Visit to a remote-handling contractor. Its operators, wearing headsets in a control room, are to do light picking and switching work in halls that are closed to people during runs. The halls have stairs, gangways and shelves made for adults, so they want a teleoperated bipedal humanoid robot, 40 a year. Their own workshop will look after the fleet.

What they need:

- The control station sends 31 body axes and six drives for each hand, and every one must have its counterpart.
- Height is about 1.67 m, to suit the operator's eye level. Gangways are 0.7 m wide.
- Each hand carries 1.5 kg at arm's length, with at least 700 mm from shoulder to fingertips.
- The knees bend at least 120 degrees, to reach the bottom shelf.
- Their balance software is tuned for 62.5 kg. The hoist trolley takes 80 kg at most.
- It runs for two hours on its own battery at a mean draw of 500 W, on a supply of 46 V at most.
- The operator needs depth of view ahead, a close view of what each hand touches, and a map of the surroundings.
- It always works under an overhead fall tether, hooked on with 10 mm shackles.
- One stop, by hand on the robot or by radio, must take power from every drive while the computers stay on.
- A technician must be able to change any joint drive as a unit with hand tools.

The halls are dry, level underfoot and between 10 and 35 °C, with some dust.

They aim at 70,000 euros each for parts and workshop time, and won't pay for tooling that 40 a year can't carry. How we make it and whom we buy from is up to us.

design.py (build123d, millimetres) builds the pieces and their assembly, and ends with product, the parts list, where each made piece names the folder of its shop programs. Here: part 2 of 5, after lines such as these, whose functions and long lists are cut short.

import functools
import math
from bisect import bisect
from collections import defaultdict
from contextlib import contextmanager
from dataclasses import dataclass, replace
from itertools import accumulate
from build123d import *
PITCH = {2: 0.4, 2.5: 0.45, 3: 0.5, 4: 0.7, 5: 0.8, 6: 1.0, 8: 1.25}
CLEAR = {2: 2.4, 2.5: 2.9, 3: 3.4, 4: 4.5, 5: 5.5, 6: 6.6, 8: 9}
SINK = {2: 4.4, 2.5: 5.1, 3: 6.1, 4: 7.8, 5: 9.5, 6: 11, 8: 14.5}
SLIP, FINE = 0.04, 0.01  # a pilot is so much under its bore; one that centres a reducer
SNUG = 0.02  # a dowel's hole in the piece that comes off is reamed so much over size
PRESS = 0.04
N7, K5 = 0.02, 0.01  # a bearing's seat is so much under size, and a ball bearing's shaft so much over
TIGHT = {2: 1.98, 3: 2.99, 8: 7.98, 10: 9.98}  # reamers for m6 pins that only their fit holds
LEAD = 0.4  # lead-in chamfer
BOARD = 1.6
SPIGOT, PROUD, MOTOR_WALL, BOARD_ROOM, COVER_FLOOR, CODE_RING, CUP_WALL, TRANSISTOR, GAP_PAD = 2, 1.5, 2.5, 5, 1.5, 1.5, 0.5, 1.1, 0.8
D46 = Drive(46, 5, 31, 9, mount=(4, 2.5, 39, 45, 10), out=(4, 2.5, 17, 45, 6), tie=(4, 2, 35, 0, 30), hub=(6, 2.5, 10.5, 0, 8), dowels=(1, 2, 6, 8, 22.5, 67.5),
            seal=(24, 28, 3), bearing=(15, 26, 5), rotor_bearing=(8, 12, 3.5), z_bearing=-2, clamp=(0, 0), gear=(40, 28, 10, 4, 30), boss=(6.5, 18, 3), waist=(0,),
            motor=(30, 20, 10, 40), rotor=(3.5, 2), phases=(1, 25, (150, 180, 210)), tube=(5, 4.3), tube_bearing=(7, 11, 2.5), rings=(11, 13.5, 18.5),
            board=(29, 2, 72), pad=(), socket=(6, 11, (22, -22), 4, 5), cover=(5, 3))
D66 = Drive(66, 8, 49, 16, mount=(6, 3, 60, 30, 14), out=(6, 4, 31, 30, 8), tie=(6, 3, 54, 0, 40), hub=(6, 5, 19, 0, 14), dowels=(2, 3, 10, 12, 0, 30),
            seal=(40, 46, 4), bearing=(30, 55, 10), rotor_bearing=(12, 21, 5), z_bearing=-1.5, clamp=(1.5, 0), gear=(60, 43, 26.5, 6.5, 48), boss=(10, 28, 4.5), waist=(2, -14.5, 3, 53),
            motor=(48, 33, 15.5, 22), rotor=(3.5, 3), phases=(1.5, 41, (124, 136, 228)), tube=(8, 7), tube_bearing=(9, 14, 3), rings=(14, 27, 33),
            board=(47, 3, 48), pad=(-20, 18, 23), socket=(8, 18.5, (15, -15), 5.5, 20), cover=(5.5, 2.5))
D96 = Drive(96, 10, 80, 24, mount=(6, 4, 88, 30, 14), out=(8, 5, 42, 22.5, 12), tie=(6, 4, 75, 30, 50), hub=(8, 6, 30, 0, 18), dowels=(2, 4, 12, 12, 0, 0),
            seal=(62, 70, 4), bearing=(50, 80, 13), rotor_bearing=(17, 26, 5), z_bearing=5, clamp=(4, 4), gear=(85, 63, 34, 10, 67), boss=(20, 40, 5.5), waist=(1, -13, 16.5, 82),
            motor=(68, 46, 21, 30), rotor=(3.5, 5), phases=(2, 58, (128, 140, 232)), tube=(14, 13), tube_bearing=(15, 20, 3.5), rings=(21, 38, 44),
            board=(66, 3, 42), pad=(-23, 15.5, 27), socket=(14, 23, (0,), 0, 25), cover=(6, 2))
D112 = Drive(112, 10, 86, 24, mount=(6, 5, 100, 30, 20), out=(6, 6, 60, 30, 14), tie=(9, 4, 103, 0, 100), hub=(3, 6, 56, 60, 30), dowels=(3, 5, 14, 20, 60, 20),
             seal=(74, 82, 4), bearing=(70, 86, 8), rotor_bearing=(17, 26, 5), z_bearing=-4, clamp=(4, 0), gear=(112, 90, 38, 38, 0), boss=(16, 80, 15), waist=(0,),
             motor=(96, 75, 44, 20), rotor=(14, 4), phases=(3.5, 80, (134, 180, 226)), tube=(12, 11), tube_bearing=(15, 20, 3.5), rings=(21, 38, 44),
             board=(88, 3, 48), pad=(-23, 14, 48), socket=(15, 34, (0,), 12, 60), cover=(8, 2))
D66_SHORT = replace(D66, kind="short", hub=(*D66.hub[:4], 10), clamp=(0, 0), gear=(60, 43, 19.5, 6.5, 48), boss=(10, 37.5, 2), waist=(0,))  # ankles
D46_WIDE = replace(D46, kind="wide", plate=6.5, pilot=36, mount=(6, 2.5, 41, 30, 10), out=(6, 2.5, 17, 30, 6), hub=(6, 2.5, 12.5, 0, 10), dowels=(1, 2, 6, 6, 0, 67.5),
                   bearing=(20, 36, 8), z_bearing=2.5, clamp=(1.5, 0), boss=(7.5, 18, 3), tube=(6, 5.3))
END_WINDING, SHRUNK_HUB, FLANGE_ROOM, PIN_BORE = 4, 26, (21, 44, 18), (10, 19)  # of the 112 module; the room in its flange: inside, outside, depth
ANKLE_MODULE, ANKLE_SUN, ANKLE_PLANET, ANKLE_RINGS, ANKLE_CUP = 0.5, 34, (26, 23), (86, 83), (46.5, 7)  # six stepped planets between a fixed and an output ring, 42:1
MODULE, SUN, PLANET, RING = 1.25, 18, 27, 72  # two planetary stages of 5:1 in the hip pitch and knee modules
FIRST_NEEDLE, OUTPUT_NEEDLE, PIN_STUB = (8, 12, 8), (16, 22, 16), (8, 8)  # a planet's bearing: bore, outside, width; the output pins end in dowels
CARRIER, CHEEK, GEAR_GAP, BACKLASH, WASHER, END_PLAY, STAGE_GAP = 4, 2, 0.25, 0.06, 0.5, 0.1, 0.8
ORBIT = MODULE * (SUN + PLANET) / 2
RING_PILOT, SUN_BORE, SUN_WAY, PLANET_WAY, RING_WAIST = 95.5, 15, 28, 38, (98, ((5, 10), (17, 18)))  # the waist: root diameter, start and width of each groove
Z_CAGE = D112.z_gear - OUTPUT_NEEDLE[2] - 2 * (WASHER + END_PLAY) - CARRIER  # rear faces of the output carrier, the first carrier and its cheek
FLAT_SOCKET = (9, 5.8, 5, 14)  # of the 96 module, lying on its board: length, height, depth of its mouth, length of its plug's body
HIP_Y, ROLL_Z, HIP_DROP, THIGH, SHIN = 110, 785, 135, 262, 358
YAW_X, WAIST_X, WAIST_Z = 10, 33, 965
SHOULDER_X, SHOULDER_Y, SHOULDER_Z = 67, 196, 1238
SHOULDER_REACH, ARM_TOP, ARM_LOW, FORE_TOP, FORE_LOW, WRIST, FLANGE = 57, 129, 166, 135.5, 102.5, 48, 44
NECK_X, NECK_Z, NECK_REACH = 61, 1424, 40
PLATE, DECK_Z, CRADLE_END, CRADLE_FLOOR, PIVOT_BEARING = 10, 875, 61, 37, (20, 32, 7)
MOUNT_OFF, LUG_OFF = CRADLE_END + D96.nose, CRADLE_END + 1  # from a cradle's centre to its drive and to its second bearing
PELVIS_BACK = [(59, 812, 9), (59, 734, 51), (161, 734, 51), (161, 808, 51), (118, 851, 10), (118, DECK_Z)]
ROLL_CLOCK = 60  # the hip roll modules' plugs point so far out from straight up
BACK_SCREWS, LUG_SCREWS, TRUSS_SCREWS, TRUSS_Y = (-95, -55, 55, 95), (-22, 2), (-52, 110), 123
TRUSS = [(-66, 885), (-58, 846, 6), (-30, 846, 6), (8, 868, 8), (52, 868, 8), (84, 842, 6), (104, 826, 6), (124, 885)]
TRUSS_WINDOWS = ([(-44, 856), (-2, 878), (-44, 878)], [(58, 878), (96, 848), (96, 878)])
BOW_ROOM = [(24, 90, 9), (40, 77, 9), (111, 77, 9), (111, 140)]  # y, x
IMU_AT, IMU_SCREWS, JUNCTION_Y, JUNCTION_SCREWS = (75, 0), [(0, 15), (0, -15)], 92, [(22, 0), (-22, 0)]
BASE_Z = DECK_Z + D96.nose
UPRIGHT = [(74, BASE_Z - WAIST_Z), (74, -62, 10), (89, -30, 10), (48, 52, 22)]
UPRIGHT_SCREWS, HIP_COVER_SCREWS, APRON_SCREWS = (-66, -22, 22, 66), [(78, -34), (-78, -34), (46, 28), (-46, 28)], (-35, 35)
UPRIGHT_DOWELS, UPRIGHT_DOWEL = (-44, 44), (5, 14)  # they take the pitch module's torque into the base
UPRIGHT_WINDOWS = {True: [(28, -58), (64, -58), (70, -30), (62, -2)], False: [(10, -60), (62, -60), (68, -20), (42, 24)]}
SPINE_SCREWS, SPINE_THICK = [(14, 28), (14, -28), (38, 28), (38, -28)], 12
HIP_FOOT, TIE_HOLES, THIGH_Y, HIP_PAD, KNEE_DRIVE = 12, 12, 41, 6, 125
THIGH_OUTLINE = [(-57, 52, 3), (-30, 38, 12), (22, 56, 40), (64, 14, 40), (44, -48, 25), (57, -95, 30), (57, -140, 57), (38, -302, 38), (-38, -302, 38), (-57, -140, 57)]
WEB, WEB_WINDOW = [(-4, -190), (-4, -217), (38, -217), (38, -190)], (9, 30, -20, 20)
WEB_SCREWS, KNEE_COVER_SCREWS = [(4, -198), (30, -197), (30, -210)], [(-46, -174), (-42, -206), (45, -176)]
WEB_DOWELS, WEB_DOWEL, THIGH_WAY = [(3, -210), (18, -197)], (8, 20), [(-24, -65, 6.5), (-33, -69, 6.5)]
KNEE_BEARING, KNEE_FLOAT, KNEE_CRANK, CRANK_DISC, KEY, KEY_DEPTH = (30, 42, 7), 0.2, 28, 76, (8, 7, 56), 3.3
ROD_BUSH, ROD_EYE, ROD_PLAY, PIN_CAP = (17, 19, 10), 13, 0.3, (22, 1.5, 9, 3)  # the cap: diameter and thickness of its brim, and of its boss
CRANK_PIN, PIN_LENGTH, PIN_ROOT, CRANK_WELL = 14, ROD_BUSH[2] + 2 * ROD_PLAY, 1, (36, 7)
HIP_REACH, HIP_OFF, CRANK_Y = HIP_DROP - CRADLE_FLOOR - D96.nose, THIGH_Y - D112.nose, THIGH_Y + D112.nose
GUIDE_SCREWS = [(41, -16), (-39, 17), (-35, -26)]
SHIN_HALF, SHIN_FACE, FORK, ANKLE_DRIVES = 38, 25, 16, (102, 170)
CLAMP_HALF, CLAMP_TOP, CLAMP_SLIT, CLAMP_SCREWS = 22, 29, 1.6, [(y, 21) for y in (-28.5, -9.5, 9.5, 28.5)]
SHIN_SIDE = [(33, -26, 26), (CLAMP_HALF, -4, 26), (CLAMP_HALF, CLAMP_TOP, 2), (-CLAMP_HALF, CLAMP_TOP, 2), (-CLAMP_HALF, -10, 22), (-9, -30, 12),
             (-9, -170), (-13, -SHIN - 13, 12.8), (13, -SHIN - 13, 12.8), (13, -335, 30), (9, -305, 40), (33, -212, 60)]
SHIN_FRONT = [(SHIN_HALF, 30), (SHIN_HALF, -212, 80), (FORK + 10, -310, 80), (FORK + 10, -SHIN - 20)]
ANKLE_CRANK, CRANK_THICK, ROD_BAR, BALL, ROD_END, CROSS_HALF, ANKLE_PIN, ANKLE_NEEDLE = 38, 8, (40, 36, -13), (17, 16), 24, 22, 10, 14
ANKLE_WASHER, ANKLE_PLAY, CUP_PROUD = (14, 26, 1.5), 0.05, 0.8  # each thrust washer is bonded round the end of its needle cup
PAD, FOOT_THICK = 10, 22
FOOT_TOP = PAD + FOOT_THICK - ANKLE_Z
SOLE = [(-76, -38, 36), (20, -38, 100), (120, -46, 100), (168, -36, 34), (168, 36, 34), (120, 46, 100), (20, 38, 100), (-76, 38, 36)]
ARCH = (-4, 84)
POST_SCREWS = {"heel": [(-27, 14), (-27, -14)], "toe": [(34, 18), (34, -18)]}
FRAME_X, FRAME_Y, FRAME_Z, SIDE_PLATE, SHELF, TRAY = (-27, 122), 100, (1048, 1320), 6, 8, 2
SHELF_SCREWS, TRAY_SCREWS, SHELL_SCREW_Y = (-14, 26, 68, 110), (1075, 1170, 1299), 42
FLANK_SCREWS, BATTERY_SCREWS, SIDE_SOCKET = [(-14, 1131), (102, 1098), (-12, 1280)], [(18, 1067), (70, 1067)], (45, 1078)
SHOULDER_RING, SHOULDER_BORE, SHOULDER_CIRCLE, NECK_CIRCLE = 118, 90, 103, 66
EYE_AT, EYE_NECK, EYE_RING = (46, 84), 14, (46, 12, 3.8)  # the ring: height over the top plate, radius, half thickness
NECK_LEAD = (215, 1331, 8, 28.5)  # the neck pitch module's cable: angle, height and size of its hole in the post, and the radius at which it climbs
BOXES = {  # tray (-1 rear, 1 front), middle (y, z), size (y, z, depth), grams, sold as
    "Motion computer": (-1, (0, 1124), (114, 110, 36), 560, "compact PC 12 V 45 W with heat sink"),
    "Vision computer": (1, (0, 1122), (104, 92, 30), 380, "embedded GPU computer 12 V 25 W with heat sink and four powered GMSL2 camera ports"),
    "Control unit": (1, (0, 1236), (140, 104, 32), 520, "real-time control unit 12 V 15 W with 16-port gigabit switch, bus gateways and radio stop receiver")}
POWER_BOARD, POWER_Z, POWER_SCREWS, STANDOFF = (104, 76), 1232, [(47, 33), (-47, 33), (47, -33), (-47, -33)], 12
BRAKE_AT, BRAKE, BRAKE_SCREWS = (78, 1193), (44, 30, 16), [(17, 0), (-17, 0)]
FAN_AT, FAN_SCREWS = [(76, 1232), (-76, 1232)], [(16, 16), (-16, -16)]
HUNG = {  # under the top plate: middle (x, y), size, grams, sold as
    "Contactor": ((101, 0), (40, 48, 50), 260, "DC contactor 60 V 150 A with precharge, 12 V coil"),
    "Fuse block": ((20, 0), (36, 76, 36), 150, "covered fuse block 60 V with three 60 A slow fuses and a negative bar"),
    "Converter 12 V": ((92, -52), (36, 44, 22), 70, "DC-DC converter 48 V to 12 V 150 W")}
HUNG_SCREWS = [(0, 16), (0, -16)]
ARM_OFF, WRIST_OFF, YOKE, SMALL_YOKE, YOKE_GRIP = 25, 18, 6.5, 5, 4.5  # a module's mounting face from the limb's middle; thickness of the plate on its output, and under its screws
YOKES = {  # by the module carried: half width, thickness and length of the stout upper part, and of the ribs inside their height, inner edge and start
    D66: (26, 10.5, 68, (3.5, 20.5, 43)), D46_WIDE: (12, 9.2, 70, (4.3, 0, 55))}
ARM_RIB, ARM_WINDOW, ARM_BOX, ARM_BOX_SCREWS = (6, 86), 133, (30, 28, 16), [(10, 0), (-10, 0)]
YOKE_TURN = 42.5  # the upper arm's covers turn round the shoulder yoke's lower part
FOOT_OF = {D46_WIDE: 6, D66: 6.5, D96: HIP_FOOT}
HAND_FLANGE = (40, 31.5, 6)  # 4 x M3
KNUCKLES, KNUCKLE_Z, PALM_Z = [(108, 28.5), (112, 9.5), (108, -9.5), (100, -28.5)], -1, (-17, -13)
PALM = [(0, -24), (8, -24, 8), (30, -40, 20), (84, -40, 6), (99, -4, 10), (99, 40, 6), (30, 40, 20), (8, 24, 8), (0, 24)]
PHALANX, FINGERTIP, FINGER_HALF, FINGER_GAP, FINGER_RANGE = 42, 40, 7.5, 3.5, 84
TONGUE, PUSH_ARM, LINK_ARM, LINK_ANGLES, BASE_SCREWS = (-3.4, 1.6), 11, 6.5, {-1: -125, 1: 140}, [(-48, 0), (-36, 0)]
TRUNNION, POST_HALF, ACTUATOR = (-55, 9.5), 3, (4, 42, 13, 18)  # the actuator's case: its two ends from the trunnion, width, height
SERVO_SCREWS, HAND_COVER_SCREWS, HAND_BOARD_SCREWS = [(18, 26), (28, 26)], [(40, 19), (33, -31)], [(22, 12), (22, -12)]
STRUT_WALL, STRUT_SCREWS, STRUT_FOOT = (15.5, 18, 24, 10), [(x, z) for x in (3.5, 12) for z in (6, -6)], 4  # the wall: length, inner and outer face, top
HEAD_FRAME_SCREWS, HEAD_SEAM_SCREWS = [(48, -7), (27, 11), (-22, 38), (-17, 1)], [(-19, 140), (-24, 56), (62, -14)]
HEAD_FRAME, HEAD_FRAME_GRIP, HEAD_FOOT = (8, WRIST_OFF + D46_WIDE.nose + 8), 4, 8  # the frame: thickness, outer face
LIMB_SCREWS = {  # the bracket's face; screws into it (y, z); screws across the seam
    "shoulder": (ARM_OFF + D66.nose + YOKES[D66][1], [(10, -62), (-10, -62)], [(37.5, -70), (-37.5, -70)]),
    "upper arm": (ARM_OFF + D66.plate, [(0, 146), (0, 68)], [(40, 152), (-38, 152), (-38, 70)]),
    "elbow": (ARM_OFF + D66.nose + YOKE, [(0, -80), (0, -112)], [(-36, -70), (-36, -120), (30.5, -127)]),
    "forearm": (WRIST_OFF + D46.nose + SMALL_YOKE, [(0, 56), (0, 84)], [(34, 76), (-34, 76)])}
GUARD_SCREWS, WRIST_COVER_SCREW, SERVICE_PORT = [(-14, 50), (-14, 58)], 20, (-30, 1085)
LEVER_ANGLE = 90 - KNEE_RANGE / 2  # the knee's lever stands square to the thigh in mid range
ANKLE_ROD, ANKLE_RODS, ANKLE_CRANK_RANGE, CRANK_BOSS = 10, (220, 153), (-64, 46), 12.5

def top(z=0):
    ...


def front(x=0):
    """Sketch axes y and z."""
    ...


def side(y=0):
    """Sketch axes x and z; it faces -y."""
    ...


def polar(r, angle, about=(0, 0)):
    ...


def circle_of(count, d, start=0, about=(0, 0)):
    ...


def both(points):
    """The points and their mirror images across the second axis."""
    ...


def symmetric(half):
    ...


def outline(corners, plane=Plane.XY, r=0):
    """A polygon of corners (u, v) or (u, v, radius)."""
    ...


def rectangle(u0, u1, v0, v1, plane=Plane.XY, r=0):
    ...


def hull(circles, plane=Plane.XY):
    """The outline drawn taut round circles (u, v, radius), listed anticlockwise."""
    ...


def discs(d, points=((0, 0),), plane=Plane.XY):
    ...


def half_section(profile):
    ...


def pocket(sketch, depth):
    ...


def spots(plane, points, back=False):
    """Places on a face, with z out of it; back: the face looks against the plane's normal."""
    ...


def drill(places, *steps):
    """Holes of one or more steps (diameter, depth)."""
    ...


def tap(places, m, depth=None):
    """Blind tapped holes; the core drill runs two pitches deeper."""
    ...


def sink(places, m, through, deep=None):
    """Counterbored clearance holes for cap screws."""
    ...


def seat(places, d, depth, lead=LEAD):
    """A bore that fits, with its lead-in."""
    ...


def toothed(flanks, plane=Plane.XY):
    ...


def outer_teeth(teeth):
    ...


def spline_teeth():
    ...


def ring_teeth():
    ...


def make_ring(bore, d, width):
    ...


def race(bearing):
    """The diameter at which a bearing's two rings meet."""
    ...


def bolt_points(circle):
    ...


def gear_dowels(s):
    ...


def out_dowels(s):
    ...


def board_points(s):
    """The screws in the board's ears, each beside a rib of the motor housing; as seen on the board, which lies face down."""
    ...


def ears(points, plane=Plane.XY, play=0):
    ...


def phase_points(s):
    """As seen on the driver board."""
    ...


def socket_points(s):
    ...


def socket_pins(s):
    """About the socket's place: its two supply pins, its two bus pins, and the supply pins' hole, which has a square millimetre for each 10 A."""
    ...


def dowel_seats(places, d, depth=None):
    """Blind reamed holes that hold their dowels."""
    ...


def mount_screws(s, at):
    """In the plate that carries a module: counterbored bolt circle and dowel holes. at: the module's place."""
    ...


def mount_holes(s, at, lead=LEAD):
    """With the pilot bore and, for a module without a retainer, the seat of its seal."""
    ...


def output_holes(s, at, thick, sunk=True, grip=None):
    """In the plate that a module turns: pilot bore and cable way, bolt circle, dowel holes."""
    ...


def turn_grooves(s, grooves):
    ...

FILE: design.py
def make_ankle_output_ring():
    s, (d, floor), teeth = D66_SHORT, ANKLE_CUP, ANKLE_MODULE * ANKLE_RINGS[1] + 0.2
    with BuildPart() as cup:
        revolve(half_section([(s.boss[0], s.z_gear), (s.boss[1], s.z_gear), (s.boss[1], s.z_gear - 0.5), (d, s.z_gear - 0.5), (d, s.z_ring + GEAR_GAP), (teeth, s.z_ring + GEAR_GAP),
                              (teeth, s.z_gear - floor), (D66.boss[1], s.z_gear - floor), (D66.boss[1], s.z_gear - s.boss[2]), (s.boss[0], s.z_gear - s.boss[2])]), Axis.Z)
        drill(spots(top(s.z_gear), bolt_points(s.hub)), (CLEAR[s.hub[1]], s.boss[2]))
    return cup.part


def make_ankle_carrier():
    """With its six stepped planets."""
    s, orbit = D66_SHORT, ANKLE_MODULE * (ANKLE_SUN + ANKLE_PLANET[0])
    back = s.z_motor + 2 * GEAR_GAP
    with BuildPart() as carrier:
        revolve(half_section([(orbit - 9, back), (orbit + 9, back), (orbit + 9, s.z_ring), (orbit - 9, s.z_ring)]), Axis.Z)
        for teeth, end in zip(ANKLE_PLANET, (s.z_ring, s.z_gear - ANKLE_CUP[1] - GEAR_GAP)):
            extrude(discs(ANKLE_MODULE * teeth, circle_of(6, orbit), top(back)), end - back)
    return carrier.part


def make_ankle_sun():
    return make_ring(D66.rotor_bearing[0], ANKLE_MODULE * ANKLE_SUN - 0.2, D66.gear[3] - GEAR_GAP)


def make_lip_seal(s):
    """A slim section, turned to order; its lip is drawn as fitted."""
    bore, d, width = s.seal
    with BuildPart() as seal:
        revolve(half_section([(d, 0), (d, width), (bore + 1, width), (bore, 1.6), (bore, 1.2), (bore + 1, 1.2), (bore + 2, width - 0.8), (d - 1.4, width - 0.8), (d - 1.4, 0)]), Axis.Z)
    return seal.part


def board_bore(s):
    return s.tube_bearing[0] + 0.6


def lead_hole(s):
    return s.phases[0] + 0.2


def make_thermal_pad(s):
    """Drawn as squeezed, by a fifth, between the transistors and the cover."""
    x, length, width = s.pad
    with BuildPart() as pad:
        extrude(rectangle(x, x + length, -width / 2, width / 2, r=4), GAP_PAD)
        drill([Pos(0, 0, GAP_PAD)], (s.tube_bearing[1] + 1, GAP_PAD))
    return pad.part


def make_driver_board(s):
    with BuildPart() as board:
        extrude(discs(s.board[0]), BOARD)
        extrude(ears(board_points(s)), BOARD)
        drill([Pos(0, 0, BOARD)], (board_bore(s), BOARD))
        drill(spots(top(BOARD), board_points(s)), (2.2, BOARD))
        drill(spots(top(BOARD), phase_points(s)), (lead_hole(s), BOARD))
        supply, _, hole = socket_pins(s)
        drill(spots(top(BOARD), [p for at in socket_points(s) for p in shifted(supply, at)]), (hole, BOARD))
    return board.part


def keyed(d, plane, play=0):
    """The plan of a round plug and its keyway."""
    with BuildSketch(plane) as sketch:
        Circle(d / 2 - play)
        with Locations((d / 2, 0)):
            Rectangle(0.8 + 2 * play, 1.2 + 2 * play, mode=Mode.SUBTRACT)
    return sketch.sketch


def flat_mouth(s, play=0):
    """The section of a flat plug; its one round corner keys it."""
    half, low, high = s.socket[0] / 2 - 0.6 - play, 0.6 + play, FLAT_SOCKET[1] - 0.6 - play
    return outline([(-half, low), (half, low), (half, high, 2), (-half, high)], front(FLAT_SOCKET[0]))


def latch(s, play=0):
    """The foot of a plug's barb, which springs into a window of the socket."""
    plane = Plane((FLAT_SOCKET[0] - 2, 0, FLAT_SOCKET[1] - 1)) if s is D96 else Plane((1 - s.socket[0] / 2, 0, s.cover[0] - 1.5), z_dir=(-1, 0, 0))
    return rectangle(-0.5 - play, 0.5 + play, -0.5 - play, 0.5 + play, plane)


def make_socket(s):
    """Keyed socket for supply and bus."""
    length, height, depth, _ = FLAT_SOCKET
    with BuildPart() as socket:
        if s is D96:
            extrude(rectangle(0, length, -s.socket[0] / 2, s.socket[0] / 2), height)
            pocket(flat_mouth(s), depth)
        else:
            extrude(discs(s.socket[0]), s.cover[0])
            pocket(keyed(s.socket[0] - 1.2, top(s.cover[0])), s.cover[0] - 2)
        extrude(latch(s, 0.05), 2, mode=Mode.SUBTRACT)
    return socket.part


def make_plug(s):
    """Latches in its socket. The round ones are angled: the cable leaves the side of the head."""
    length, height, depth, grip = FLAT_SOCKET
    with BuildPart() as plug:
        if s is D96:
            extrude(rectangle(length, length + grip, -s.socket[0] / 2, s.socket[0] / 2, top(0.2)), height - 0.2)
            extrude(flat_mouth(s, FINE), 0.5 - depth)
        else:
            extrude(discs(s.socket[0], plane=top(s.cover[0])), s.socket[3])
            extrude(keyed(s.socket[0] - 1.2, top(s.cover[0]), FINE), 2.5 - s.cover[0])
        extrude(latch(s), 0.75)
    return plug.part


def make_gear(teeth, bore, width):
    with BuildPart() as gear:
        extrude(toothed(outer_teeth(teeth)), width)
        seat([Pos(0, 0, width), Rot(180, 0, 0)], bore, width)
    return gear.part


def ring_gear_profile(bore):
    s = D112
    return [(bore, s.z_motor + 1.2), (RING_PILOT, s.z_motor + 1.2), (RING_PILOT, s.z_motor), (s.d, s.z_motor, LEAD), (s.d, s.z_ring, LEAD), (RING_PILOT, s.z_ring), (RING_PILOT, s.z_ring - 1.2), (bore, s.z_ring - 1.2)]


def ring_gear_grooves():
    return [(D112.z_ring - start, width, RING_WAIST[0]) for start, width in RING_WAIST[1]]


def make_ring_gear():
    s = D112
    with BuildPart() as ring:
        revolve(half_section(ring_gear_profile(MODULE * (RING - 4))), Axis.Z)
        turn_grooves(s, ring_gear_grooves())
        pocket(toothed(ring_teeth()), -s.z_rear)
        drill(spots(top(), bolt_points(s.tie)), (CLEAR[s.tie[1]], -s.z_rear))
        drill(spots(top(s.z_ring), gear_dowels(s)), (s.dowels[1] + SNUG, RING_WAIST[1][0][0]))
    return ring.part


def planet_points():
    return circle_of(3, 2 * ORBIT)


def carrier_plan():
    return hull([(*polar(reach, 120 * k + turn), r) for k in range(3) for reach, turn, r in ((ORBIT, 0, 8), (4, 60, 19))])


def make_carrier(pilot=0):
    """First-stage carrier; the second sun's teeth are its spline, set in retaining compound. pilot: the hole before broaching."""
    with BuildPart() as carrier:
        extrude(carrier_plan(), CARRIER)
        pocket(discs(pilot, plane=top(CARRIER)) if pilot else toothed(spline_teeth(), top(CARRIER)), CARRIER)
        drill(spots(top(CARRIER), planet_points()), (TIGHT[FIRST_NEEDLE[0]], CARRIER))
    return carrier.part


def make_carrier_cheek():
    """Pressed on the free ends of the first stage's pins; it holds their planets in."""
    with BuildPart() as cheek:
        extrude(carrier_plan(), CHEEK)
        drill([Pos(0, 0, CHEEK)], (SUN_WAY, CHEEK))
        drill(spots(top(CHEEK), planet_points()), (TIGHT[FIRST_NEEDLE[0]], CHEEK))
    return cheek.part


def output_carrier_profile():
    return [(SUN_WAY, D112.z_gear), (D112.boss[1], D112.z_gear), (D112.boss[1], Z_CAGE, LEAD), (SUN_WAY, Z_CAGE, LEAD)]


def make_output_carrier():
    """The output stage's rear cheek, on three posts between the planets."""
    s, height = D112, D112.z_gear - Z_CAGE
    with BuildPart() as carrier:
        revolve(half_section(output_carrier_profile()), Axis.Z)
        for x, y in planet_points():
            pocket(hull([(x, y, PLANET_WAY / 2), (2 * x, 2 * y, PLANET_WAY / 2)], top(s.z_gear)), height - CARRIER)
        seat(spots(top(Z_CAGE + CARRIER), planet_points()), OUTPUT_NEEDLE[0], CARRIER)
        sink(spots(top(Z_CAGE), bolt_points(s.hub), True), s.hub[1], height, height - s.boss[2])
    return carrier.part


def planet_pin_profile(stock=0):
    """The journal is ground to h6 for its needles and lies in both cheeks; the stub dowels the carrier to the flange."""
    d, stub, face = OUTPUT_NEEDLE[0] - FINE + stock, PIN_STUB[0] + stock, D112.z_hub - 0.5
    return [(0, D112.z_hub + PIN_STUB[1] + 0.5), (stub, D112.z_hub + PIN_STUB[1] + 0.5, LEAD + stock / 2), (stub, face, 0.5), (d, face, LEAD + stock / 2), (d, Z_CAGE, LEAD + stock / 2), (0, Z_CAGE)]


def make_planet_pin():
    with BuildPart() as pin:
        revolve(half_section(planet_pin_profile()), Axis.Z)
        drill(spots(top(Z_CAGE), [(0, 0)], True), PIN_BORE)
    return pin.part


# ---------------------------------------------------------------- brackets between modules
def frame(origin, z, x):
    return Plane(origin, x_dir=x, z_dir=z).location


def mirrored(maker, *sizes):
    with BuildPart() as other_hand:
        add(maker(*sizes))
        mirror(about=Plane.XZ, mode=Mode.REPLACE)
    return other_hand.part


def paddle(half, reach, r, plane):
    """A strap of that half width, with a round end about (0, reach)."""
    flare = [(half, reach - 0.3 * r - 1.75 * (r - half), 12), (r, reach - 0.3 * r, r)] if r > half else []
    return outline(symmetric([(half, 0), *flare, (r, reach + r, r)]), plane)


def carried(reach, offset):
    """Where an angle bracket's upright has its module."""
    return frame((offset, 0, reach), (1, 0, 0), (0, 0, -1))


def make_bracket(first, second, reach, offset, rib=None, taps=(), holes=(), driven=False):
    """Stands on the first module's output. Its upright carries the second module, or is turned by it."""
    half, thick = first.seal[0] / 2 + (7 if first is D96 else 1), SMALL_YOKE if driven else second.plate
    face = offset + second.nose * driven
    with BuildPart() as bracket:
        extrude(outline([(face + thick, -half), (face + thick, half), (-half, half, half), (-half, -half, half)]), FOOT_OF[first])
        extrude(paddle(half, reach, half if driven else second.rim, front(face)), thick)
        if rib:
            extrude(rectangle(-half, half, 0, rib[1], front(face)), -rib[0])
        output_holes(first, Pos(0, 0, -first.nose) * Rot(0, 0, 180), FOOT_OF[first], sunk=False)
        if driven:
            output_holes(second, carried(reach, offset), thick)
        else:
            mount_holes(second, carried(reach, offset))
        for y, z in taps:
            tap(spots(front(face + thick), [(y, z)]), 3, 7.5 if z < rib[1] else thick)
        if holes:
            drill(spots(front(face + thick), holes), (CLEAR[2], thick + rib[0]))
    return bracket.part


def make_yoke(second, reach, taps):
    """Hangs on a 66 mm module's output, and carries the second module along the limb. z = 0 is its underside."""
    (half, thick, stout, (rib, gap, start)), face, height = YOKES[second], ARM_OFF + D66.nose, reach - 1
    with BuildPart() as yoke:
        extrude(hull([(0, 0, second.rim), (face - rib - 3, 2 - half, 2), (face - rib - 3, half - 2, 2)]), second.plate)
        extrude(rectangle(face - rib - 3, face + YOKE, -half, half), second.plate)
        extrude(paddle(half, height, max(half, 21), front(face)), thick)
        extrude(rectangle(-half, half, 0, height - start, front(face)), -rib)
        if gap:
            pocket(rectangle(-gap, gap, second.plate, height, front(face), 8.2), rib)
        with BuildSketch(top(height - stout)):
            add(rectangle(face - rib, face + 2 * thick, -2 * half, 2 * half))
            add(discs(2 * YOKE_TURN) if second is D66 else rectangle(0, face + YOKE, -2 * half, 2 * half), mode=Mode.SUBTRACT)
        extrude(amount=-height, mode=Mode.SUBTRACT)
        mount_holes(second, Pos(0, 0, second.plate) * Rot(0, 180, 0), LEAD * second.retainer)  # a bare bearing is led in by its own round edge
        output_holes(D66, carried(height, ARM_OFF), thick, grip=YOKE_GRIP)
        drill(spots(front(face + thick), [(y, z + height) for y, z in taps]), (3, thick + rib))
        if second is D66:
            drill(spots(front(face + thick), [(0, height - 41.5)]), (10, thick))  # cable way
    return yoke.part


def make_hip_bracket():
    with BuildPart() as bracket:
        add(make_bracket(D96, D112, HIP_REACH, HIP_OFF))
        tap(spots(front(HIP_OFF + D112.plate), both([(TIE_HOLES, HIP_FOOT / 2)])), 5, 7)  # for cable ties
    return bracket.part


def make_neck_bracket():
    return make_bracket(D46_WIDE, D46_WIDE, NECK_REACH, WRIST_OFF)


def make_shoulder_bracket():
    return make_bracket(D66, D66, SHOULDER_REACH, ARM_OFF)


def make_shoulder_yoke():
    return make_yoke(D66, ARM_TOP, LIMB_SCREWS["shoulder"][1])


def make_upper_arm_link():
    from_foot = lambda points: [(y, ARM_LOW - z) for y, z in points]
    return make_bracket(D66, D66, ARM_LOW, ARM_OFF, ARM_RIB, from_foot(LIMB_SCREWS["upper arm"][1]), both(from_foot(GUARD_SCREWS)) + from_foot(shifted(ARM_BOX_SCREWS, (0, ARM_WINDOW))))


def make_elbow_yoke():
    return make_yoke(D46_WIDE, FORE_TOP, LIMB_SCREWS["elbow"][1])


def make_forearm_link():
    return make_bracket(D46_WIDE, D46, FORE_LOW, WRIST_OFF, (8, 62), [(y, FORE_LOW - z) for y, z in LIMB_SCREWS["forearm"][1]], driven=True)


def wrist_modules():
    return frame((WRIST_OFF, 0, 0), (1, 0, 0), (0, 0, 1)), frame((0, WRIST_OFF, -WRIST), (0, 1, 0), (0, 0, -1))


def make_wrist_link():
    """An angle that carries both wrist modules, square to each other."""
    r, outer = D46.d / 2 + 0.5, WRIST_OFF + D46.plate
    with BuildPart() as link:
        extrude(outline([(-r, r, r), (-r, -WRIST / 2, r), (WRIST_OFF, -WRIST / 2, 6.5), (WRIST_OFF, -WRIST), (outer, -WRIST), (outer, r, r - 0.5)], front(WRIST_OFF)), D46.plate)
        extrude(outline([(-r, -WRIST - r, r), (outer, -WRIST - r, r - 0.5), (outer, -WRIST / 2), (-r, -WRIST / 2, 4)], side(outer)), D46.plate)
        extrude(rectangle(WRIST_OFF, outer, WRIST_OFF, outer), -WRIST)
        for at in wrist_modules():
            mount_holes(D46, at)
        drill(wrist_screws(), (2.5, D46.plate))
    return link.part


def make_hand_adapter():
    d, circle, thick = HAND_FLANGE
    face = WRIST_OFF + D46.nose
    with BuildPart() as adapter:
        extrude(outline([(face + SMALL_YOKE, -13), (face + SMALL_YOKE, 13), (face, 13), (4, d / 2, d / 2), (-d / 2, d / 2, d / 2), (-d / 2, -d / 2, d / 2), (4, -d / 2, d / 2), (face, -13)]), thick)
        extrude(paddle(13, FLANGE, 13, front(face)), SMALL_YOKE)
        output_holes(D46, carried(FLANGE, WRIST_OFF), SMALL_YOKE)
        sink(spots(top(thick), circle_of(4, circle, 45)), 3, thick)
        seat([Rot(180, 0, 0)], 14, thick)
    return adapter.part


# ---------------------------------------------------------------- pelvis and waist
def cradle_modules():
    """The module that turns a cradle, and the one that it carries."""
    return frame((-MOUNT_OFF, 0, 0), (1, 0, 0), (0, 1, 0)), frame((0, 0, -CRADLE_FLOOR), (0, 0, -1), (1, 0, 0))


def make_cradle():
    """Joins two crossing axes; hips and waist share it."""
    bottom, inside, nose = -CRADLE_FLOOR - PLATE, CRADLE_END - PLATE, LUG_OFF - 3
    with BuildPart() as cradle:
        extrude(outline([(-CRADLE_END, -33), (3 - inside, -33, 10.5), (-16, -50, 45), (22, -50, 45), (nose, -22), (nose, 22), (22, 50, 45), (-16, 50, 45), (3 - inside, 33, 10.5), (-CRADLE_END, 33)], top(bottom)), PLATE)
        extrude(outline(symmetric([(33, bottom), (33, 33, 33)]), front(-CRADLE_END)), PLATE)
        extrude(outline(symmetric([(22, bottom), (22, -18.5, 8.2), (14.5, -11, 8.2), (14.5, 14.5, 14.5)]), front(inside)), nose - inside)
        extrude(discs(race(PIVOT_BEARING) - 0.5, plane=front(nose)), 2.7)
        extrude(discs(PIVOT_BEARING[0], plane=front(nose)), 3 + PIVOT_BEARING[2])
        pocket(rectangle(nose - 3, nose + 3, -30, 30, top(bottom + 2)), 2)  # clears the knee module when the hip is fully bent
        output_holes(D96, cradle_modules()[0], PLATE)
        mount_holes(D96, cradle_modules()[1])
        drill(spots(front(nose), bolt_points(D96.out)[5:7]), (SINK[D96.out[1]], nose - inside))  # ways for the counterbore and the screws
    return cradle.part


def roll_module(s):
    return Pos(0, s * HIP_Y, ROLL_Z) * cradle_modules()[0] * Rot(0, 0, 90 - s * ROLL_CLOCK)


def make_pelvis_back():
    with BuildPart() as plate:
        extrude(outline(symmetric(PELVIS_BACK), front(-MOUNT_OFF)), PLATE)
        pocket(rectangle(-44, 44, 828, 860, front(-LUG_OFF), 9), PLATE)
        for s in (1, -1):
            mount_holes(D96, roll_module(s))
        tap(spots(top(DECK_Z), [(PLATE / 2 - MOUNT_OFF, y) for y in BACK_SCREWS]), 5)
    return plate.part


def pivot_seat(at):
    seat([at], PIVOT_BEARING[1] - N7, PIVOT_BEARING[2])
    drill([at], (PIVOT_BEARING[1] - 4, PLATE))


def make_pivot_lug():
    height = DECK_Z - ROLL_Z
    with BuildPart() as lug:
        extrude(outline([(-23, -23, 22), (23, -23, 22), (23, 12, 30), (9, height), (-30, height)], front(LUG_OFF)), PLATE)
        pocket(hull([(-4, 36, 9), (-8, 60, 9)], front(LUG_OFF + PLATE)), PLATE)
        pivot_seat(*spots(front(LUG_OFF), [(0, 0)], True))
        tap(spots(top(height), [(LUG_OFF + PLATE / 2, y) for y in LUG_SCREWS]), 5)
    return lug.part


def shifted(points, by):
    return [(u + by[0], v + by[1]) for u, v in points]


def make_pelvis_deck():
    face = top(DECK_Z + PLATE)
    with BuildPart() as deck:
        extrude(rectangle(-MOUNT_OFF - 2, 124, -TRUSS_Y, TRUSS_Y, top(DECK_Z), 4), PLATE)
        pocket(outline([(x, y, *r) for y, x, *r in symmetric(BOW_ROOM)], face), PLATE)  # the chest dips in here in a full bow
        mount_holes(D96, Pos(YAW_X, 0, DECK_Z))
        sink(spots(face, [(PLATE / 2 - MOUNT_OFF, y) for y in BACK_SCREWS]), 5, PLATE)
        sink(spots(face, shifted(IMU_SCREWS, IMU_AT)), 3, PLATE)
        for s in (1, -1):
            pocket(rectangle(-54, -26, s * 48, s * 104, face, 9), PLATE)
            sink(spots(face, [(LUG_OFF + PLATE / 2, s * (HIP_Y + y)) for y in LUG_SCREWS]), 5, PLATE)
            sink(spots(face, shifted(JUNCTION_SCREWS, (20, s * JUNCTION_Y))), 3, PLATE)
            tap(spots(side(s * TRUSS_Y), [(x, DECK_Z + PLATE / 2) for x in TRUSS_SCREWS], s > 0), 4, 8)
    return deck.part


def make_pelvis_truss():
    with BuildPart() as truss:
        extrude(outline(TRUSS), 5)
        for window in TRUSS_WINDOWS:
            pocket(outline(window, top(5), 3), 5)
        drill(spots(top(5), [(x, DECK_Z + PLATE / 2) for x in TRUSS_SCREWS]), (CLEAR[4], 5))
    return truss.part


def make_waist_base():
    half, middle = UPRIGHT[0][0], PLATE / 2
    with BuildPart() as base:
        extrude(rectangle(-half, half, -LUG_OFF, LUG_OFF), PLATE)
        pocket(rectangle(16, 60, -44, 44, top(PLATE), 10), PLATE)
        output_holes(D96, Pos(YAW_X - WAIST_X, 0, -D96.nose), PLATE)
        for s in (1, -1):
            tap(spots(side(s * LUG_OFF), [(x, middle) for x in UPRIGHT_SCREWS], s > 0), 4)
            tap(spots(front(s * half), [(y, middle) for y in APRON_SCREWS], s < 0), 3)
        dowel_seats(spots(side(-LUG_OFF), [(x, middle) for x in UPRIGHT_DOWELS]), UPRIGHT_DOWEL[0])
    return base.part


def make_waist_upright(drive):
    """One carries the pitch module, the other the cradle's second bearing. z = 0 is the outer face."""
    with BuildPart() as upright:
        extrude(outline(symmetric(UPRIGHT)), PLATE)
        if drive:
            mount_holes(D96, Location())
            drill(spots(top(PLATE), [(x, BASE_Z - WAIST_Z + PLATE / 2) for x in UPRIGHT_DOWELS]), (UPRIGHT_DOWEL[0] + SNUG, PLATE))
        else:
            pivot_seat(Pos(0, 0, PLATE))
        for s in (1, -1):
            pocket(outline([(s * x, z) for x, z in UPRIGHT_WINDOWS[drive]], top(PLATE), 9), PLATE)
        sink(spots(top(), [(x, BASE_Z - WAIST_Z + PLATE / 2) for x in UPRIGHT_SCREWS], True), 4, PLATE)
        drill(spots(top(PLATE), HIP_COVER_SCREWS), (3, PLATE))
    return upright.part


def make_spine():
    face, height = CRADLE_FLOOR + D96.nose, FRAME_Z[0] - WAIST_Z
    with BuildPart() as spine:
        extrude(outline(symmetric([(33, -33, 33), (33, 20), (36, 50, 30), (36, height)]), front(face)), SPINE_THICK)
        extrude(outline([(face, -36), (face, 36), (6, 36, 8), (6, -36, 8)], top(height)), -PLATE)
        output_holes(D96, frame((CRADLE_FLOOR, 0, 0), (1, 0, 0), (0, 0, 1)), SPINE_THICK)
        drill(spots(top(height), SPINE_SCREWS), (6, PLATE))
    return spine.part


# ---------------------------------------------------------------- legs; handed pieces are drawn for the left
def across(y, z=0, x=0):
    """A place on a lateral axis, pointing outward."""
    return frame((x, y, z), (0, 1, 0), (0, 0, 1))


def knee_seat(at, under=0, play=0):
    seat([at], KNEE_BEARING[1] - under, KNEE_BEARING[2] + play)
    drill([at], (KNEE_BEARING[1] - 4, PLATE))


def web_holes(s):
    """In the thigh (1) or the cheek (-1); the dowels keep the two bearing seats in line."""
    face = side(s * (THIGH_Y + PLATE))
    sink(spots(face, WEB_SCREWS, s > 0), 5, PLATE)
    drill(spots(face, WEB_DOWELS, s > 0), (WEB_DOWEL[0] + SNUG, PLATE))


def make_thigh():
    outer = THIGH_Y + PLATE
    with BuildPart() as thigh:
        extrude(outline(THIGH_OUTLINE, side(outer + HIP_PAD)), PLATE + HIP_PAD)
        pocket(rectangle(-70, 70, -320, -54, side(outer)), HIP_PAD)
        output_holes(D112, across(HIP_OFF), PLATE + HIP_PAD)
        mount_holes(D112, across(THIGH_Y, -KNEE_DRIVE))
        knee_seat(across(outer, -THIGH), play=KNEE_FLOAT)
        web_holes(1)
        drill(spots(side(THIGH_Y), KNEE_COVER_SCREWS), (SINK[2.5], PLATE - 3), (CLEAR[2], PLATE))
        tap(spots(side(outer + HIP_PAD), GUIDE_SCREWS, True), 4)
        pocket(hull(THIGH_WAY, side(THIGH_Y)), PLATE)  # cable way
    return thigh.part


def make_thigh_web():
    with BuildPart() as web:
        extrude(outline(WEB, side(THIGH_Y), 5), 2 * THIGH_Y)
        for s in (1, -1):
            tap(spots(side(s * THIGH_Y), WEB_SCREWS, s > 0), 5)
        drill(spots(side(-THIGH_Y), WEB_DOWELS), (WEB_DOWEL[0], 2 * THIGH_Y))
        pocket(rectangle(*WEB_WINDOW, r=6.5), THIGH)
    return web.part

def make_knee_cheek():
    with BuildPart() as cheek:
        extrude(hull([(0, -THIGH, 30), (30, -212, 9), (30, -197, 9), (0, -197, 9)], side(-THIGH_Y)), PLATE)
        knee_seat(*spots(side(-THIGH_Y - PLATE), [(0, -THIGH)]), N7)
        web_holes(-1)
    return cheek.part


def crank_pin_points(start):
    return circle_of(2, 2 * KNEE_CRANK, start)


def crank_pins(z, start, stock):
    """Two pins with round roots, milled from the solid above z; each has a seat for its cap. stock: what is left for the finishing cutter."""
    points, end, r = crank_pin_points(start), top(z + PIN_LENGTH), (CRANK_PIN + PRESS / 2) / 2
    root = [(r + PIN_ROOT, z + stock), (r + stock, z + stock)] if stock else [(r, z, PIN_ROOT)]
    pin = Solid.revolve(outline([(0, z), (r + PIN_ROOT, z), *root, (r + stock, z + PIN_LENGTH), (0, z + PIN_LENGTH)], Plane.XZ), 360, Axis.Z)
    pocket(discs(CRANK_DISC + 2, plane=end), PIN_LENGTH)
    with Locations(*points):
        add(pin)
    drill(spots(end, points), (PIN_CAP[2], PIN_CAP[3] + 0.2))
    tap(spots(end.offset(-PIN_CAP[3] - 0.2), points), 3, 5.5)


def knee_crank_profile():
    end, (well, depth) = PLATE + PIN_LENGTH, CRANK_WELL
    return [(well, end), (CRANK_DISC, end), (CRANK_DISC, 0, LEAD), (D112.centre, 0, LEAD), (D112.centre, PLATE - depth), (well, PLATE - depth)]


def make_knee_crank(stock=0):
    s = D112
    with BuildPart() as crank:
        revolve(half_section(knee_crank_profile()), Axis.Z)
        crank_pins(PLATE, 0, stock)
        sink(spots(top(PLATE), bolt_points(s.out)), s.out[1], PLATE)
        dowel_seats(spots(top(), out_dowels(s), True), s.dowels[1] + SNUG, 7)
    return crank.part


def knee_shaft_profile():
    d, end, shoulder, face = KNEE_BEARING[0], 0.2 - THIGH_Y - PLATE, race(KNEE_BEARING) - 0.3, CRANK_Y + PLATE + PIN_LENGTH
    return [(0, face), (CRANK_DISC, face), (CRANK_DISC, CRANK_Y), (shoulder, CRANK_Y), (shoulder, CRANK_Y - 1), (d, CRANK_Y - 1), (d, end, 0.8), (0, end)]


def make_knee_shaft(stock=0):
    """Clamped in the shin, and clocked by a key along -x; its flange is the lever that the two rods turn."""
    lever = [(*polar(reach, LEVER_ANGLE + 180 * k + turn), r) for k in (0, 1) for reach, turn, r in ((KNEE_CRANK - 4.5, 0, 14), (1, 90, 19))]
    with BuildPart() as shaft:
        revolve(half_section(knee_shaft_profile()), Axis.Z)
        crank_pins(CRANK_Y + PLATE, LEVER_ANGLE, stock)
        extrude(hull(lever), 100, both=True, mode=Mode.INTERSECT)
        drill([Pos(0, 0, CRANK_Y + PLATE)], (16, 90), (6 - PITCH[6], 2 * (CRANK_Y + PLATE)))
        pocket(key_outline(front(4 - KNEE_BEARING[0] / 2)), 4)
        tap(spots(top(0.2 - THIGH_Y - PLATE), [(0, 0)], True), 6)
    return shaft.part


def key_outline(plane):
    width, _, length = KEY
    return hull([(0, s * (length - width) / 2, width / 2) for s in (-1, 1)], plane)


def make_key():
    with BuildPart() as key:
        extrude(key_outline(front(4 - KNEE_BEARING[0] / 2)), -KEY[1])
    return key.part


def ring_profile(bore, d, width):
    return [(bore, width, 0.3), (d, width, 0.3), (d, 0, 0.3), (bore, 0, 0.3)]


def pin_sleeve_profile(stock=0):
    """Hardened, ground to Ra 0.4 and pressed on a crank pin: the journal of a rod's bush."""
    bore, d, length = CRANK_PIN - stock, ROD_BUSH[0] - 0.02 + stock, PIN_LENGTH - 0.1
    return [(bore, length), (d, length, 0.3 + stock / 2), (d, 0), (bore, 0, PIN_ROOT + stock / 2)]


def pin_cap_profile():
    d, brim, boss, deep = PIN_CAP
    return [(SINK[3], brim), (d, brim, 0.3), (d, 0), (boss - 0.1, 0), (boss - 0.1, -deep, 0.3), (CLEAR[3], -deep), (CLEAR[3], brim - 3), (SINK[3], brim - 3)]


def make_turned(profile):
    with BuildPart() as piece:
        revolve(half_section(profile), Axis.Z)
    return piece.part


def make_knee_rod():
    """At the ends of the range, the peak torque puts 17 kN through it: 98 MPa on its bushes (32 at the rated torque), whose fabric bears 140 while it swings on a ground journal."""
    length, r = THIGH - KNEE_DRIVE, ROD_EYE
    with BuildPart() as rod:
        extrude(outline(symmetric([(r, -r, r), (r, 4, r), (5.5, 20, 20), (5.5, length - 20, 20), (r, length - 4, r), (r, length + r, r)])), ROD_BUSH[2])
        seat(spots(top(ROD_BUSH[2]), [(0, 0), (0, length)]), ROD_BUSH[1], ROD_BUSH[2])
    return rod.part


def rod_bush_profile():
    bore, d, width = ROD_BUSH
    return [(bore + 0.02, width), (d + PRESS, width), (d + PRESS, 0), (bore + 0.02, 0)]


def ankle_module(depth):
    return frame((SHIN_FACE, 0, -depth), (1, 0, 0), (0, 0, 1))


def make_shin(slit=True):
    """A channel, open to the rear, in which the two ankle modules lie. Its hub is slit: four M6 screws squeeze it on the knee shaft with 45 MPa, which holds over 450 N m without the key."""
    face, bore = front(SHIN_FACE + D66.plate), KNEE_BEARING[0]
    with BuildPart() as shin:
        extrude(outline(SHIN_SIDE, side(SHIN_HALF)), 2 * SHIN_HALF)
        extrude(outline(symmetric(SHIN_FRONT), front(-40)), 80, mode=Mode.INTERSECT)
        pocket(rectangle(-34, 34, -ANKLE_DRIVES[1] - 35, -27, front(SHIN_FACE), 14), 60)
        pocket(rectangle(-30, 30, 37 - ANKLE_DRIVES[0], -31, front(SHIN_FACE + 4), 10.5), 4)
        pocket(outline(symmetric([(22, -282), (31, -214)]), face, 9), 60)
        for z in (-293, -307):
            pocket(rectangle(-19, 19, z - 4.5, z + 4.5, face, 4.2), 60)
        pocket(rectangle(-FORK, FORK, -SHIN - 30, 40 - SHIN, face, 5), 60)
        for depth in ANKLE_DRIVES:
            mount_holes(D66, ankle_module(depth))
        seat([across(SHIN_HALF), *spots(side(-SHIN_HALF), [(0, 0)])], bore, 2 * SHIN_HALF)
        pocket(rectangle(-KEY[0] / 2, KEY[0] / 2, 0, -bore / 2 - KEY_DEPTH, side(-SHIN_HALF)), 2 * SHIN_HALF)
        drill(spots(front(CLAMP_HALF), CLAMP_SCREWS), (SINK[6], 6), (CLEAR[6], CLAMP_HALF), (6, 2 * CLAMP_HALF))
        if slit:
            pocket(rectangle(-CLAMP_SLIT / 2, CLAMP_SLIT / 2, 0, CLAMP_TOP, side(-SHIN_HALF)), 2 * SHIN_HALF)
        seat([across(FORK + 10, -SHIN), *spots(side(-FORK - 10), [(0, -SHIN)])], ANKLE_NEEDLE - N7, 10)
    return shin.part


def cross_faces(stock=0):
    return [gap - ANKLE_WASHER[2] - ANKLE_PLAY + stock for gap in (CROSS_HALF, FORK)]


def make_ankle_cross(stock=0):
    """Its four faces are ground for the thrust washers, on which the rods' peak push of 1.1 kN makes 6 MPa."""
    x, y = cross_faces(stock)
    with BuildPart() as cross:
        extrude(rectangle(-x, x, -9, 9, side(y), 2 + stock), 2 * y)
        seat([across(y)], TIGHT[ANKLE_PIN], 2 * y, LEAD + stock)
        seat([*spots(front(x), [(0, 0)]), *spots(front(-x), [(0, 0)], True)], TIGHT[ANKLE_PIN], x, LEAD + stock)
    return cross.part


def make_ankle_crank():
    with BuildPart() as crank:
        extrude(hull([(0, 0, 21), (ANKLE_CRANK, 0, 7)]), CRANK_THICK)
        output_holes(D66, Pos(0, 0, -D66.nose), CRANK_THICK)
        extrude(discs(11, [(ANKLE_CRANK, 0)]), CRANK_BOSS)
        drill([Pos(ANKLE_CRANK, 0, CRANK_BOSS)], (6, CRANK_BOSS))
    return crank.part


def make_ankle_rod(length):
    with BuildPart() as rod:
        revolve(half_section([(0, 0), (ANKLE_ROD, 0, LEAD), (ANKLE_ROD, length, LEAD), (0, length)]), Axis.Z)
        tap([Pos(0, 0, length), Rot(180, 0, 0)], 6)
    return rod.part


def make_rod_end():
    """The eye lies about z, the shank along +x."""
    with BuildPart() as eye:
        Cylinder(11.5, 6)
        extrude(discs(6, plane=front()), ROD_END + 12)
        Sphere(BALL[0] / 2 + 0.03, mode=Mode.SUBTRACT)
    return eye.part


def make_rod_ball():
    """With its two spacers."""
    with BuildPart() as ball:
        Sphere(BALL[0] / 2)
        Cylinder(4.5, BALL[1])
        Cylinder(3, BALL[0] + 1, mode=Mode.SUBTRACT)
    return ball.part


def make_nut(m, flats, height):
    with BuildPart() as nut:
        with BuildSketch():
            RegularPolygon(flats / 2, 6, major_radius=False)
            Circle(m / 2, mode=Mode.SUBTRACT)
        extrude(amount=height)
    return nut.part


def make_ankle_post(end):
    """The posts carry the roll pins; the toe post also takes the two rod ends."""
    wing = ROD_BAR[1] - BALL[1] / 2
    with BuildPart() as post:
        if end == "heel":
            extrude(outline(symmetric([(21, FOOT_TOP), (10, 12, 10)]), front(-CROSS_HALF)), -10)
            seat(spots(front(-CROSS_HALF), [(0, 0)]), ANKLE_NEEDLE - N7, 10)
        else:
            extrude(outline(symmetric([(wing, FOOT_TOP), (wing, -6, 3), (7, 12, 10)]), front(CROSS_HALF)), 24)
            pocket(rectangle(-12, 12, FOOT_TOP + 8, -20, front(CROSS_HALF + 24), 6), 24)
            seat(spots(front(CROSS_HALF), [(0, 0)], True), ANKLE_NEEDLE - N7, 24)
            for s in (1, -1):
                tap(spots(side(s * wing), [ROD_BAR[::2]], s > 0), 6, 12)
        tap(spots(top(FOOT_TOP), POST_SCREWS[end], True), 5)
    return post.part


def make_foot():
    with BuildPart() as foot:
        extrude(outline(SOLE), FOOT_THICK)
        pocket(rectangle(*ARCH, -60, 60, top(10)), 10)
        for s in (1, -1):
            for bay in ([(-70, 2), (-37, 2), (-37, 33), (-58, 27)], [(90, 2), (162, 2), (158, 20), (90, 16)], [(90, 20), (155, 24), (136, 37), (90, 38)]):
                pocket(outline([(x, s * y) for x, y in bay], top(FOOT_THICK), 4.2), FOOT_THICK - 3)
            for x0, x1, y0, y1 in ((52, 84, 2, 35), (-18, 16, 4, 31)):
                pocket(rectangle(x0, x1, s * y0, s * y1, top(FOOT_THICK), 4.2), 7)
        sink(spots(top(10), POST_SCREWS["toe"], True), 5, FOOT_THICK)
        sink(spots(top(), POST_SCREWS["heel"], True), 5, FOOT_THICK, 15)
    return foot.part


def make_sole_pad(x0, x1):
    with BuildPart() as pad:
        extrude(outline(SOLE), PAD)
        extrude(rectangle(x0, x1, -60, 60), PAD, mode=Mode.INTERSECT)
    return pad.part


# ---------------------------------------------------------------- trunk frame
def shelf_screw_points():
    return [(x, z) for x in SHELF_SCREWS for z in (FRAME_Z[0] + SHELF / 2, FRAME_Z[1] - SHELF / 2)]


def make_side_plate():
    face, shoulder = top(SIDE_PLATE), (SHOULDER_X, SHOULDER_Z)
    with BuildPart() as plate:
        extrude(rectangle(*FRAME_X, *FRAME_Z, r=3), SIDE_PLATE)
        pocket([rectangle(-6, 94, 1090, 1174, face, 14), rectangle(-15, 5, 1188, 1270, face, 9)], SIDE_PLATE)
        seat(spots(face, [shoulder]), SHOULDER_BORE, SIDE_PLATE)
        drill(spots(face, circle_of(6, SHOULDER_CIRCLE, 30, shoulder)), (4, SIDE_PLATE))
        drill(spots(face, shelf_screw_points() + BATTERY_SCREWS), (CLEAR[4], SIDE_PLATE))
        drill(spots(face, FLANK_SCREWS), (3, SIDE_PLATE))
        drill(spots(face, [SIDE_SOCKET]), (8, SIDE_PLATE))
        for x in FRAME_X:
            tap(spots(front(x), [(z, SIDE_PLATE / 2) for z in TRAY_SCREWS], x < 0), 3)
    return plate.part


def make_shelf(upper):
    """The floor and the top plate of the trunk."""
    face = top(SHELF)
    with BuildPart() as shelf:
        extrude(rectangle(*FRAME_X, -FRAME_Y, FRAME_Y), SHELF)
        for s, x in zip((-1, 1), FRAME_X):
            tap(spots(side(s * FRAME_Y), [(u, SHELF / 2) for u in SHELF_SCREWS], s > 0), 4, 8)
            tap(spots(front(x), both([(SHELL_SCREW_Y, SHELF / 2)]), s < 0), 3)
            pocket(rectangle(-14, 30 if upper else 98, s * 44, s * 86, face, 10), SHELF)
        if upper:
            drill(spots(face, [(NECK_X, 0)]), (46, SHELF))
            pocket([rectangle(62, 110, 44, 86, face, 10), rectangle(62, 84, -44, -86, face, 10)], SHELF)
            pocket(rectangle(-50, -2, -26, 26, face, 9), SHELF)  # for the stop button's contacts
            drill(spots(face, circle_of(4, NECK_CIRCLE, 45, (NECK_X, 0))), (3, SHELF))
            drill(spots(face, [(EYE_AT[0], s * EYE_AT[1]) for s in (1, -1)]), (8, SHELF))
            drill(spots(face, [p for middle, *_ in HUNG.values() for p in shifted(HUNG_SCREWS, middle)]), (CLEAR[3], SHELF))
        else:
            sink(spots(face, shifted(SPINE_SCREWS, (WAIST_X, 0))), 6, SHELF, 4)
    return shelf.part


def box_screws(size):
    return [(u * (size[0] / 2 - 8), v * (size[1] / 2 - 8)) for u in (1, -1) for v in (1, -1)]


def make_tray(end):
    face, half = top(TRAY), FRAME_Y + SIDE_PLATE + 2
    with BuildPart() as tray:
        extrude(rectangle(-half, half, FRAME_Z[0] + 14, FRAME_Z[1] - 12, r=6), TRAY)
        drill(spots(face, both([(FRAME_Y + SIDE_PLATE / 2, z) for z in TRAY_SCREWS])), (CLEAR[3], TRAY))
        for where, middle, size, *_ in BOXES.values():
            if where == end:
                drill(spots(face, shifted(box_screws(size), middle)), (CLEAR[3], TRAY))
                pocket(rectangle(-34, 34, middle[1] - 32, middle[1] + 32, face, 10), TRAY)
        for s in (1, -1):
            pocket(rectangle(s * 66, s * 92, 1085, 1175, face, 8), TRAY)
        if end < 0:
            drill(spots(face, FAN_AT), (34, TRAY))
            drill(spots(face, shifted(POWER_SCREWS, (0, POWER_Z)) + [p for at in FAN_AT for p in shifted(FAN_SCREWS, at)] + shifted(BRAKE_SCREWS, BRAKE_AT)), (CLEAR[3], TRAY))
            pocket(rectangle(-62, 62, 1274, 1330, face, 8), TRAY)  # for the cables and the stop button
        else:
            drill(spots(face, both([(84, 1284)])), (20, TRAY))
            for s in (1, -1):
                pocket(rectangle(s * 102, s * 120, 1200, 1276, face, 4), TRAY)  # clears the shoulder mount
    return tray.part


def shoulder_mount_profile():
    """z = 0 is the module's mounting face."""
    foot = FRAME_Y + SIDE_PLATE - (SHOULDER_Y - SHOULDER_REACH - D66.nose)
    return [(D66.pilot, D66.plate), (78, D66.plate, 1.5), (78, -4), (SHOULDER_RING, -4, 1), (SHOULDER_RING, foot, LEAD), (SHOULDER_BORE, foot, LEAD), (SHOULDER_BORE, -9), (68, -9), (68, 0), (D66.pilot, 0, LEAD)]


def make_shoulder_mount():
    with BuildPart() as mount:
        revolve(half_section(shoulder_mount_profile()), Axis.Z)
        for k in range(6):  # between the screws its wall is 3 thick
            pocket(hull([(*polar(SHOULDER_RING / 2 - 9.5, 60 * k + turn), 6.5) for turn in (14.5, 30, 45.5)] + [(*polar(42, 60 * k + 30), 6.5)], top(-9)), 30)
        mount_screws(D66, Location())
        sink(spots(top(-4), circle_of(6, SHOULDER_CIRCLE)), 4, 30, 6)
        drill(spots(top(-4), circle_of(6, SHOULDER_CIRCLE, 30)), (CLEAR[4], 5))
    return mount.part


def neck_module():
    return Pos(NECK_X, 0, NECK_Z - NECK_REACH - D46_WIDE.nose)


def neck_post_profile():
    s, foot = D46_WIDE, FRAME_Z[1] - neck_module().position.Z
    return [(s.seal[1], s.plate, LEAD), (53, s.plate, 2), (53, foot + 4), (76, foot + 4, LEAD), (76, foot, LEAD), (48, foot, LEAD), (48, 0), (s.pilot, 0, LEAD),
            (s.pilot, s.z_bearing), (s.lip, s.z_bearing), (s.lip, s.z_seal), (s.seal[1], s.z_seal)]


def neck_lead_hole():
    angle, z, _, radius = NECK_LEAD
    return frame((*polar(radius, angle), z - neck_module().position.Z), (*polar(1, angle), 0), (0, 0, 1))


def make_neck_post(hole=True):
    with BuildPart() as post:
        revolve(half_section(neck_post_profile()), Axis.Z)
        mount_screws(D46_WIDE, Rot(0, 0, 180))
        drill(spots(top(), circle_of(4, NECK_CIRCLE, 45)), (CLEAR[3], 70))
        if hole:
            drill([neck_lead_hole()], (NECK_LEAD[2], 8))
    return post.part


def make_head_frame():
    """Fills the head's base from nape to chin; the left shell lies on its whole face."""
    thick, face = HEAD_FRAME
    with BuildPart() as plate:
        extrude(hull([(0, 0, 14), *((x, z, 5) for x, z in HEAD_FRAME_SCREWS)], side(face)), thick)
        output_holes(D46_WIDE, across(WRIST_OFF), thick, grip=HEAD_FRAME_GRIP)
        drill(spots(side(face), HEAD_FRAME_SCREWS, True), (4, thick))
    return plate.part


def make_unit(size, holes, m, fins=0):
    """A bought box that stands on z = 0, with tapped holes in its base."""
    with BuildPart() as unit:
        extrude(rectangle(-size[0] / 2, size[0] / 2, -size[1] / 2, size[1] / 2, r=2), size[2])
        drill(spots(top(), holes, True), (m, min(3 * m, size[2])))
        if fins:
            with Locations((0, 0, size[2])), GridLocations(8, 1, fins, 1):
                Box(4, size[1], 14, mode=Mode.SUBTRACT)
    return unit.part


def make_battery():
    """Slides in on its two runners, between the side plates."""
    with BuildPart() as battery:
        extrude(rectangle(-20, 105, -90, 90, top(FRAME_Z[0] + SHELF + 3), 6), 142)
        for s in (1, -1):
            extrude(rectangle(-20, 105, s * 80, s * 90, top(FRAME_Z[0] + SHELF)), 10)
            extrude(discs(14, BATTERY_SCREWS, side(s * FRAME_Y)), s * 12)
            drill(spots(side(s * FRAME_Y), BATTERY_SCREWS, s > 0), (4, 10))
    return battery.part


def make_power_board():
    with BuildPart() as board:
        extrude(rectangle(-POWER_BOARD[0] / 2, POWER_BOARD[0] / 2, -POWER_BOARD[1] / 2, POWER_BOARD[1] / 2), BOARD)
        drill(spots(top(BOARD), POWER_SCREWS), (3.2, BOARD))
    return board.part


def make_fan():
    with BuildPart() as fan:
        extrude(rectangle(-20, 20, -20, 20, r=3), 10)
        drill([Pos(0, 0, 10)], (37, 10))
        extrude(discs(18), 10)
        with Locations((0, 0, 5)), PolarLocations(13.5, 7):
            Box(11, 9, 0.8, rotation=(40, 0, 0))
        drill(spots(top(10), FAN_SCREWS), (3, 10))
    return fan.part


def make_lifting_eye():
    """Its hole stands clear above the skin, for a shackle or carabiner of 10 mm."""
    height, radius, half = EYE_RING
    top_of_neck = height - radius
    with BuildPart() as eye:
        revolve(half_section([(0, -SHELF), (8, -SHELF), (8, 0), (20, 0), (20, 4), (EYE_NECK, 7), (EYE_NECK - 2, top_of_neck - 6), (7, top_of_neck + 1), (0, top_of_neck + 1)]), Axis.Z)
        with Locations((0, 0, height)):
            Torus(radius, half, rotation=(90, 0, 0))
    return eye.part


# ---------------------------------------------------------------- hands; drawn for the right: x along the fingers, z out of the back
def make_palm():
    floor, (length, inner, outer, height) = top(PALM_Z[1]), STRUT_WALL
    with BuildPart() as palm:
        extrude(outline(PALM, floor), PALM_Z[0] - PALM_Z[1])
        extrude(outline(symmetric([(24, PALM_Z[0]), (24, 17, 8)]), front()), 5)
        extrude(outline([(0, 0), (5, 0), (5, inner, 6.2), (length, inner), (length, outer), (0, outer)], floor), height - PALM_Z[1])
        extrude(discs(14 - SLIP, plane=front()), -2)
        drill(spots(front(6), circle_of(4, HAND_FLANGE[1], 45)), (3, 6))  # hand flange, 4 x M3 on 31.5
        drill(spots(front(5), [(0, 0)]), (9, 7))
        drill(spots(floor, [p for at in KNUCKLES for p in shifted(BASE_SCREWS, at)] + SERVO_SCREWS + HAND_COVER_SCREWS + HAND_BOARD_SCREWS), (CLEAR[2], 4))
        drill(spots(floor, [(8.5, 0)]), (5.5, 4))  # cable way
        drill(spots(side(outer), STRUT_SCREWS[2:], True), (3, outer - inner + 1))
        tap(spots(side(outer), STRUT_SCREWS[:2], True), 3)
    return palm.part


def link_pin_point(s):
    """Where the crossed link is pinned: -1 on the finger's base, 1 on its tip."""
    return polar(LINK_ARM, LINK_ANGLES[s])


def make_finger_base():
    """The actuator swings on the post at its rear, so that its rod is only pushed and pulled."""
    x, z = TRUNNION
    with BuildPart() as base:
        extrude(outline([(x - 3, -12), (-4, -12, 3), (6.5, 4.5, 4.2), (-4.5, 4.5, 4.2), (-9, -7, 2.2), (x + 3, -7, 2.2), (x + 3, z + 3, 3), (x - 3, z + 3, 3)], side(6)), 12)
        for y, depth in ((6, 6 - TONGUE[1]), (TONGUE[0], 6 + TONGUE[0])):
            extrude(rectangle(-14, 10, -14, 10, side(y)), depth, mode=Mode.SUBTRACT)
        for y in (6, -POST_HALF):
            extrude(rectangle(x - 4, x + 4, -4, z + 4, side(y)), 6 - POST_HALF, mode=Mode.SUBTRACT)
        drill(spots(side(-6), [(0, 0)]), (3.05, 12))
        drill(spots(side(-6), [link_pin_point(-1), TRUNNION]), (2, 12))
        drill(spots(top(-7), BASE_SCREWS), (2, 5))
    return base.part


def horn_point(bend):
    """Where the actuator's rod is pinned to the first segment."""
    return polar(PUSH_ARM, 90 + FINGER_RANGE / 2 - bend)
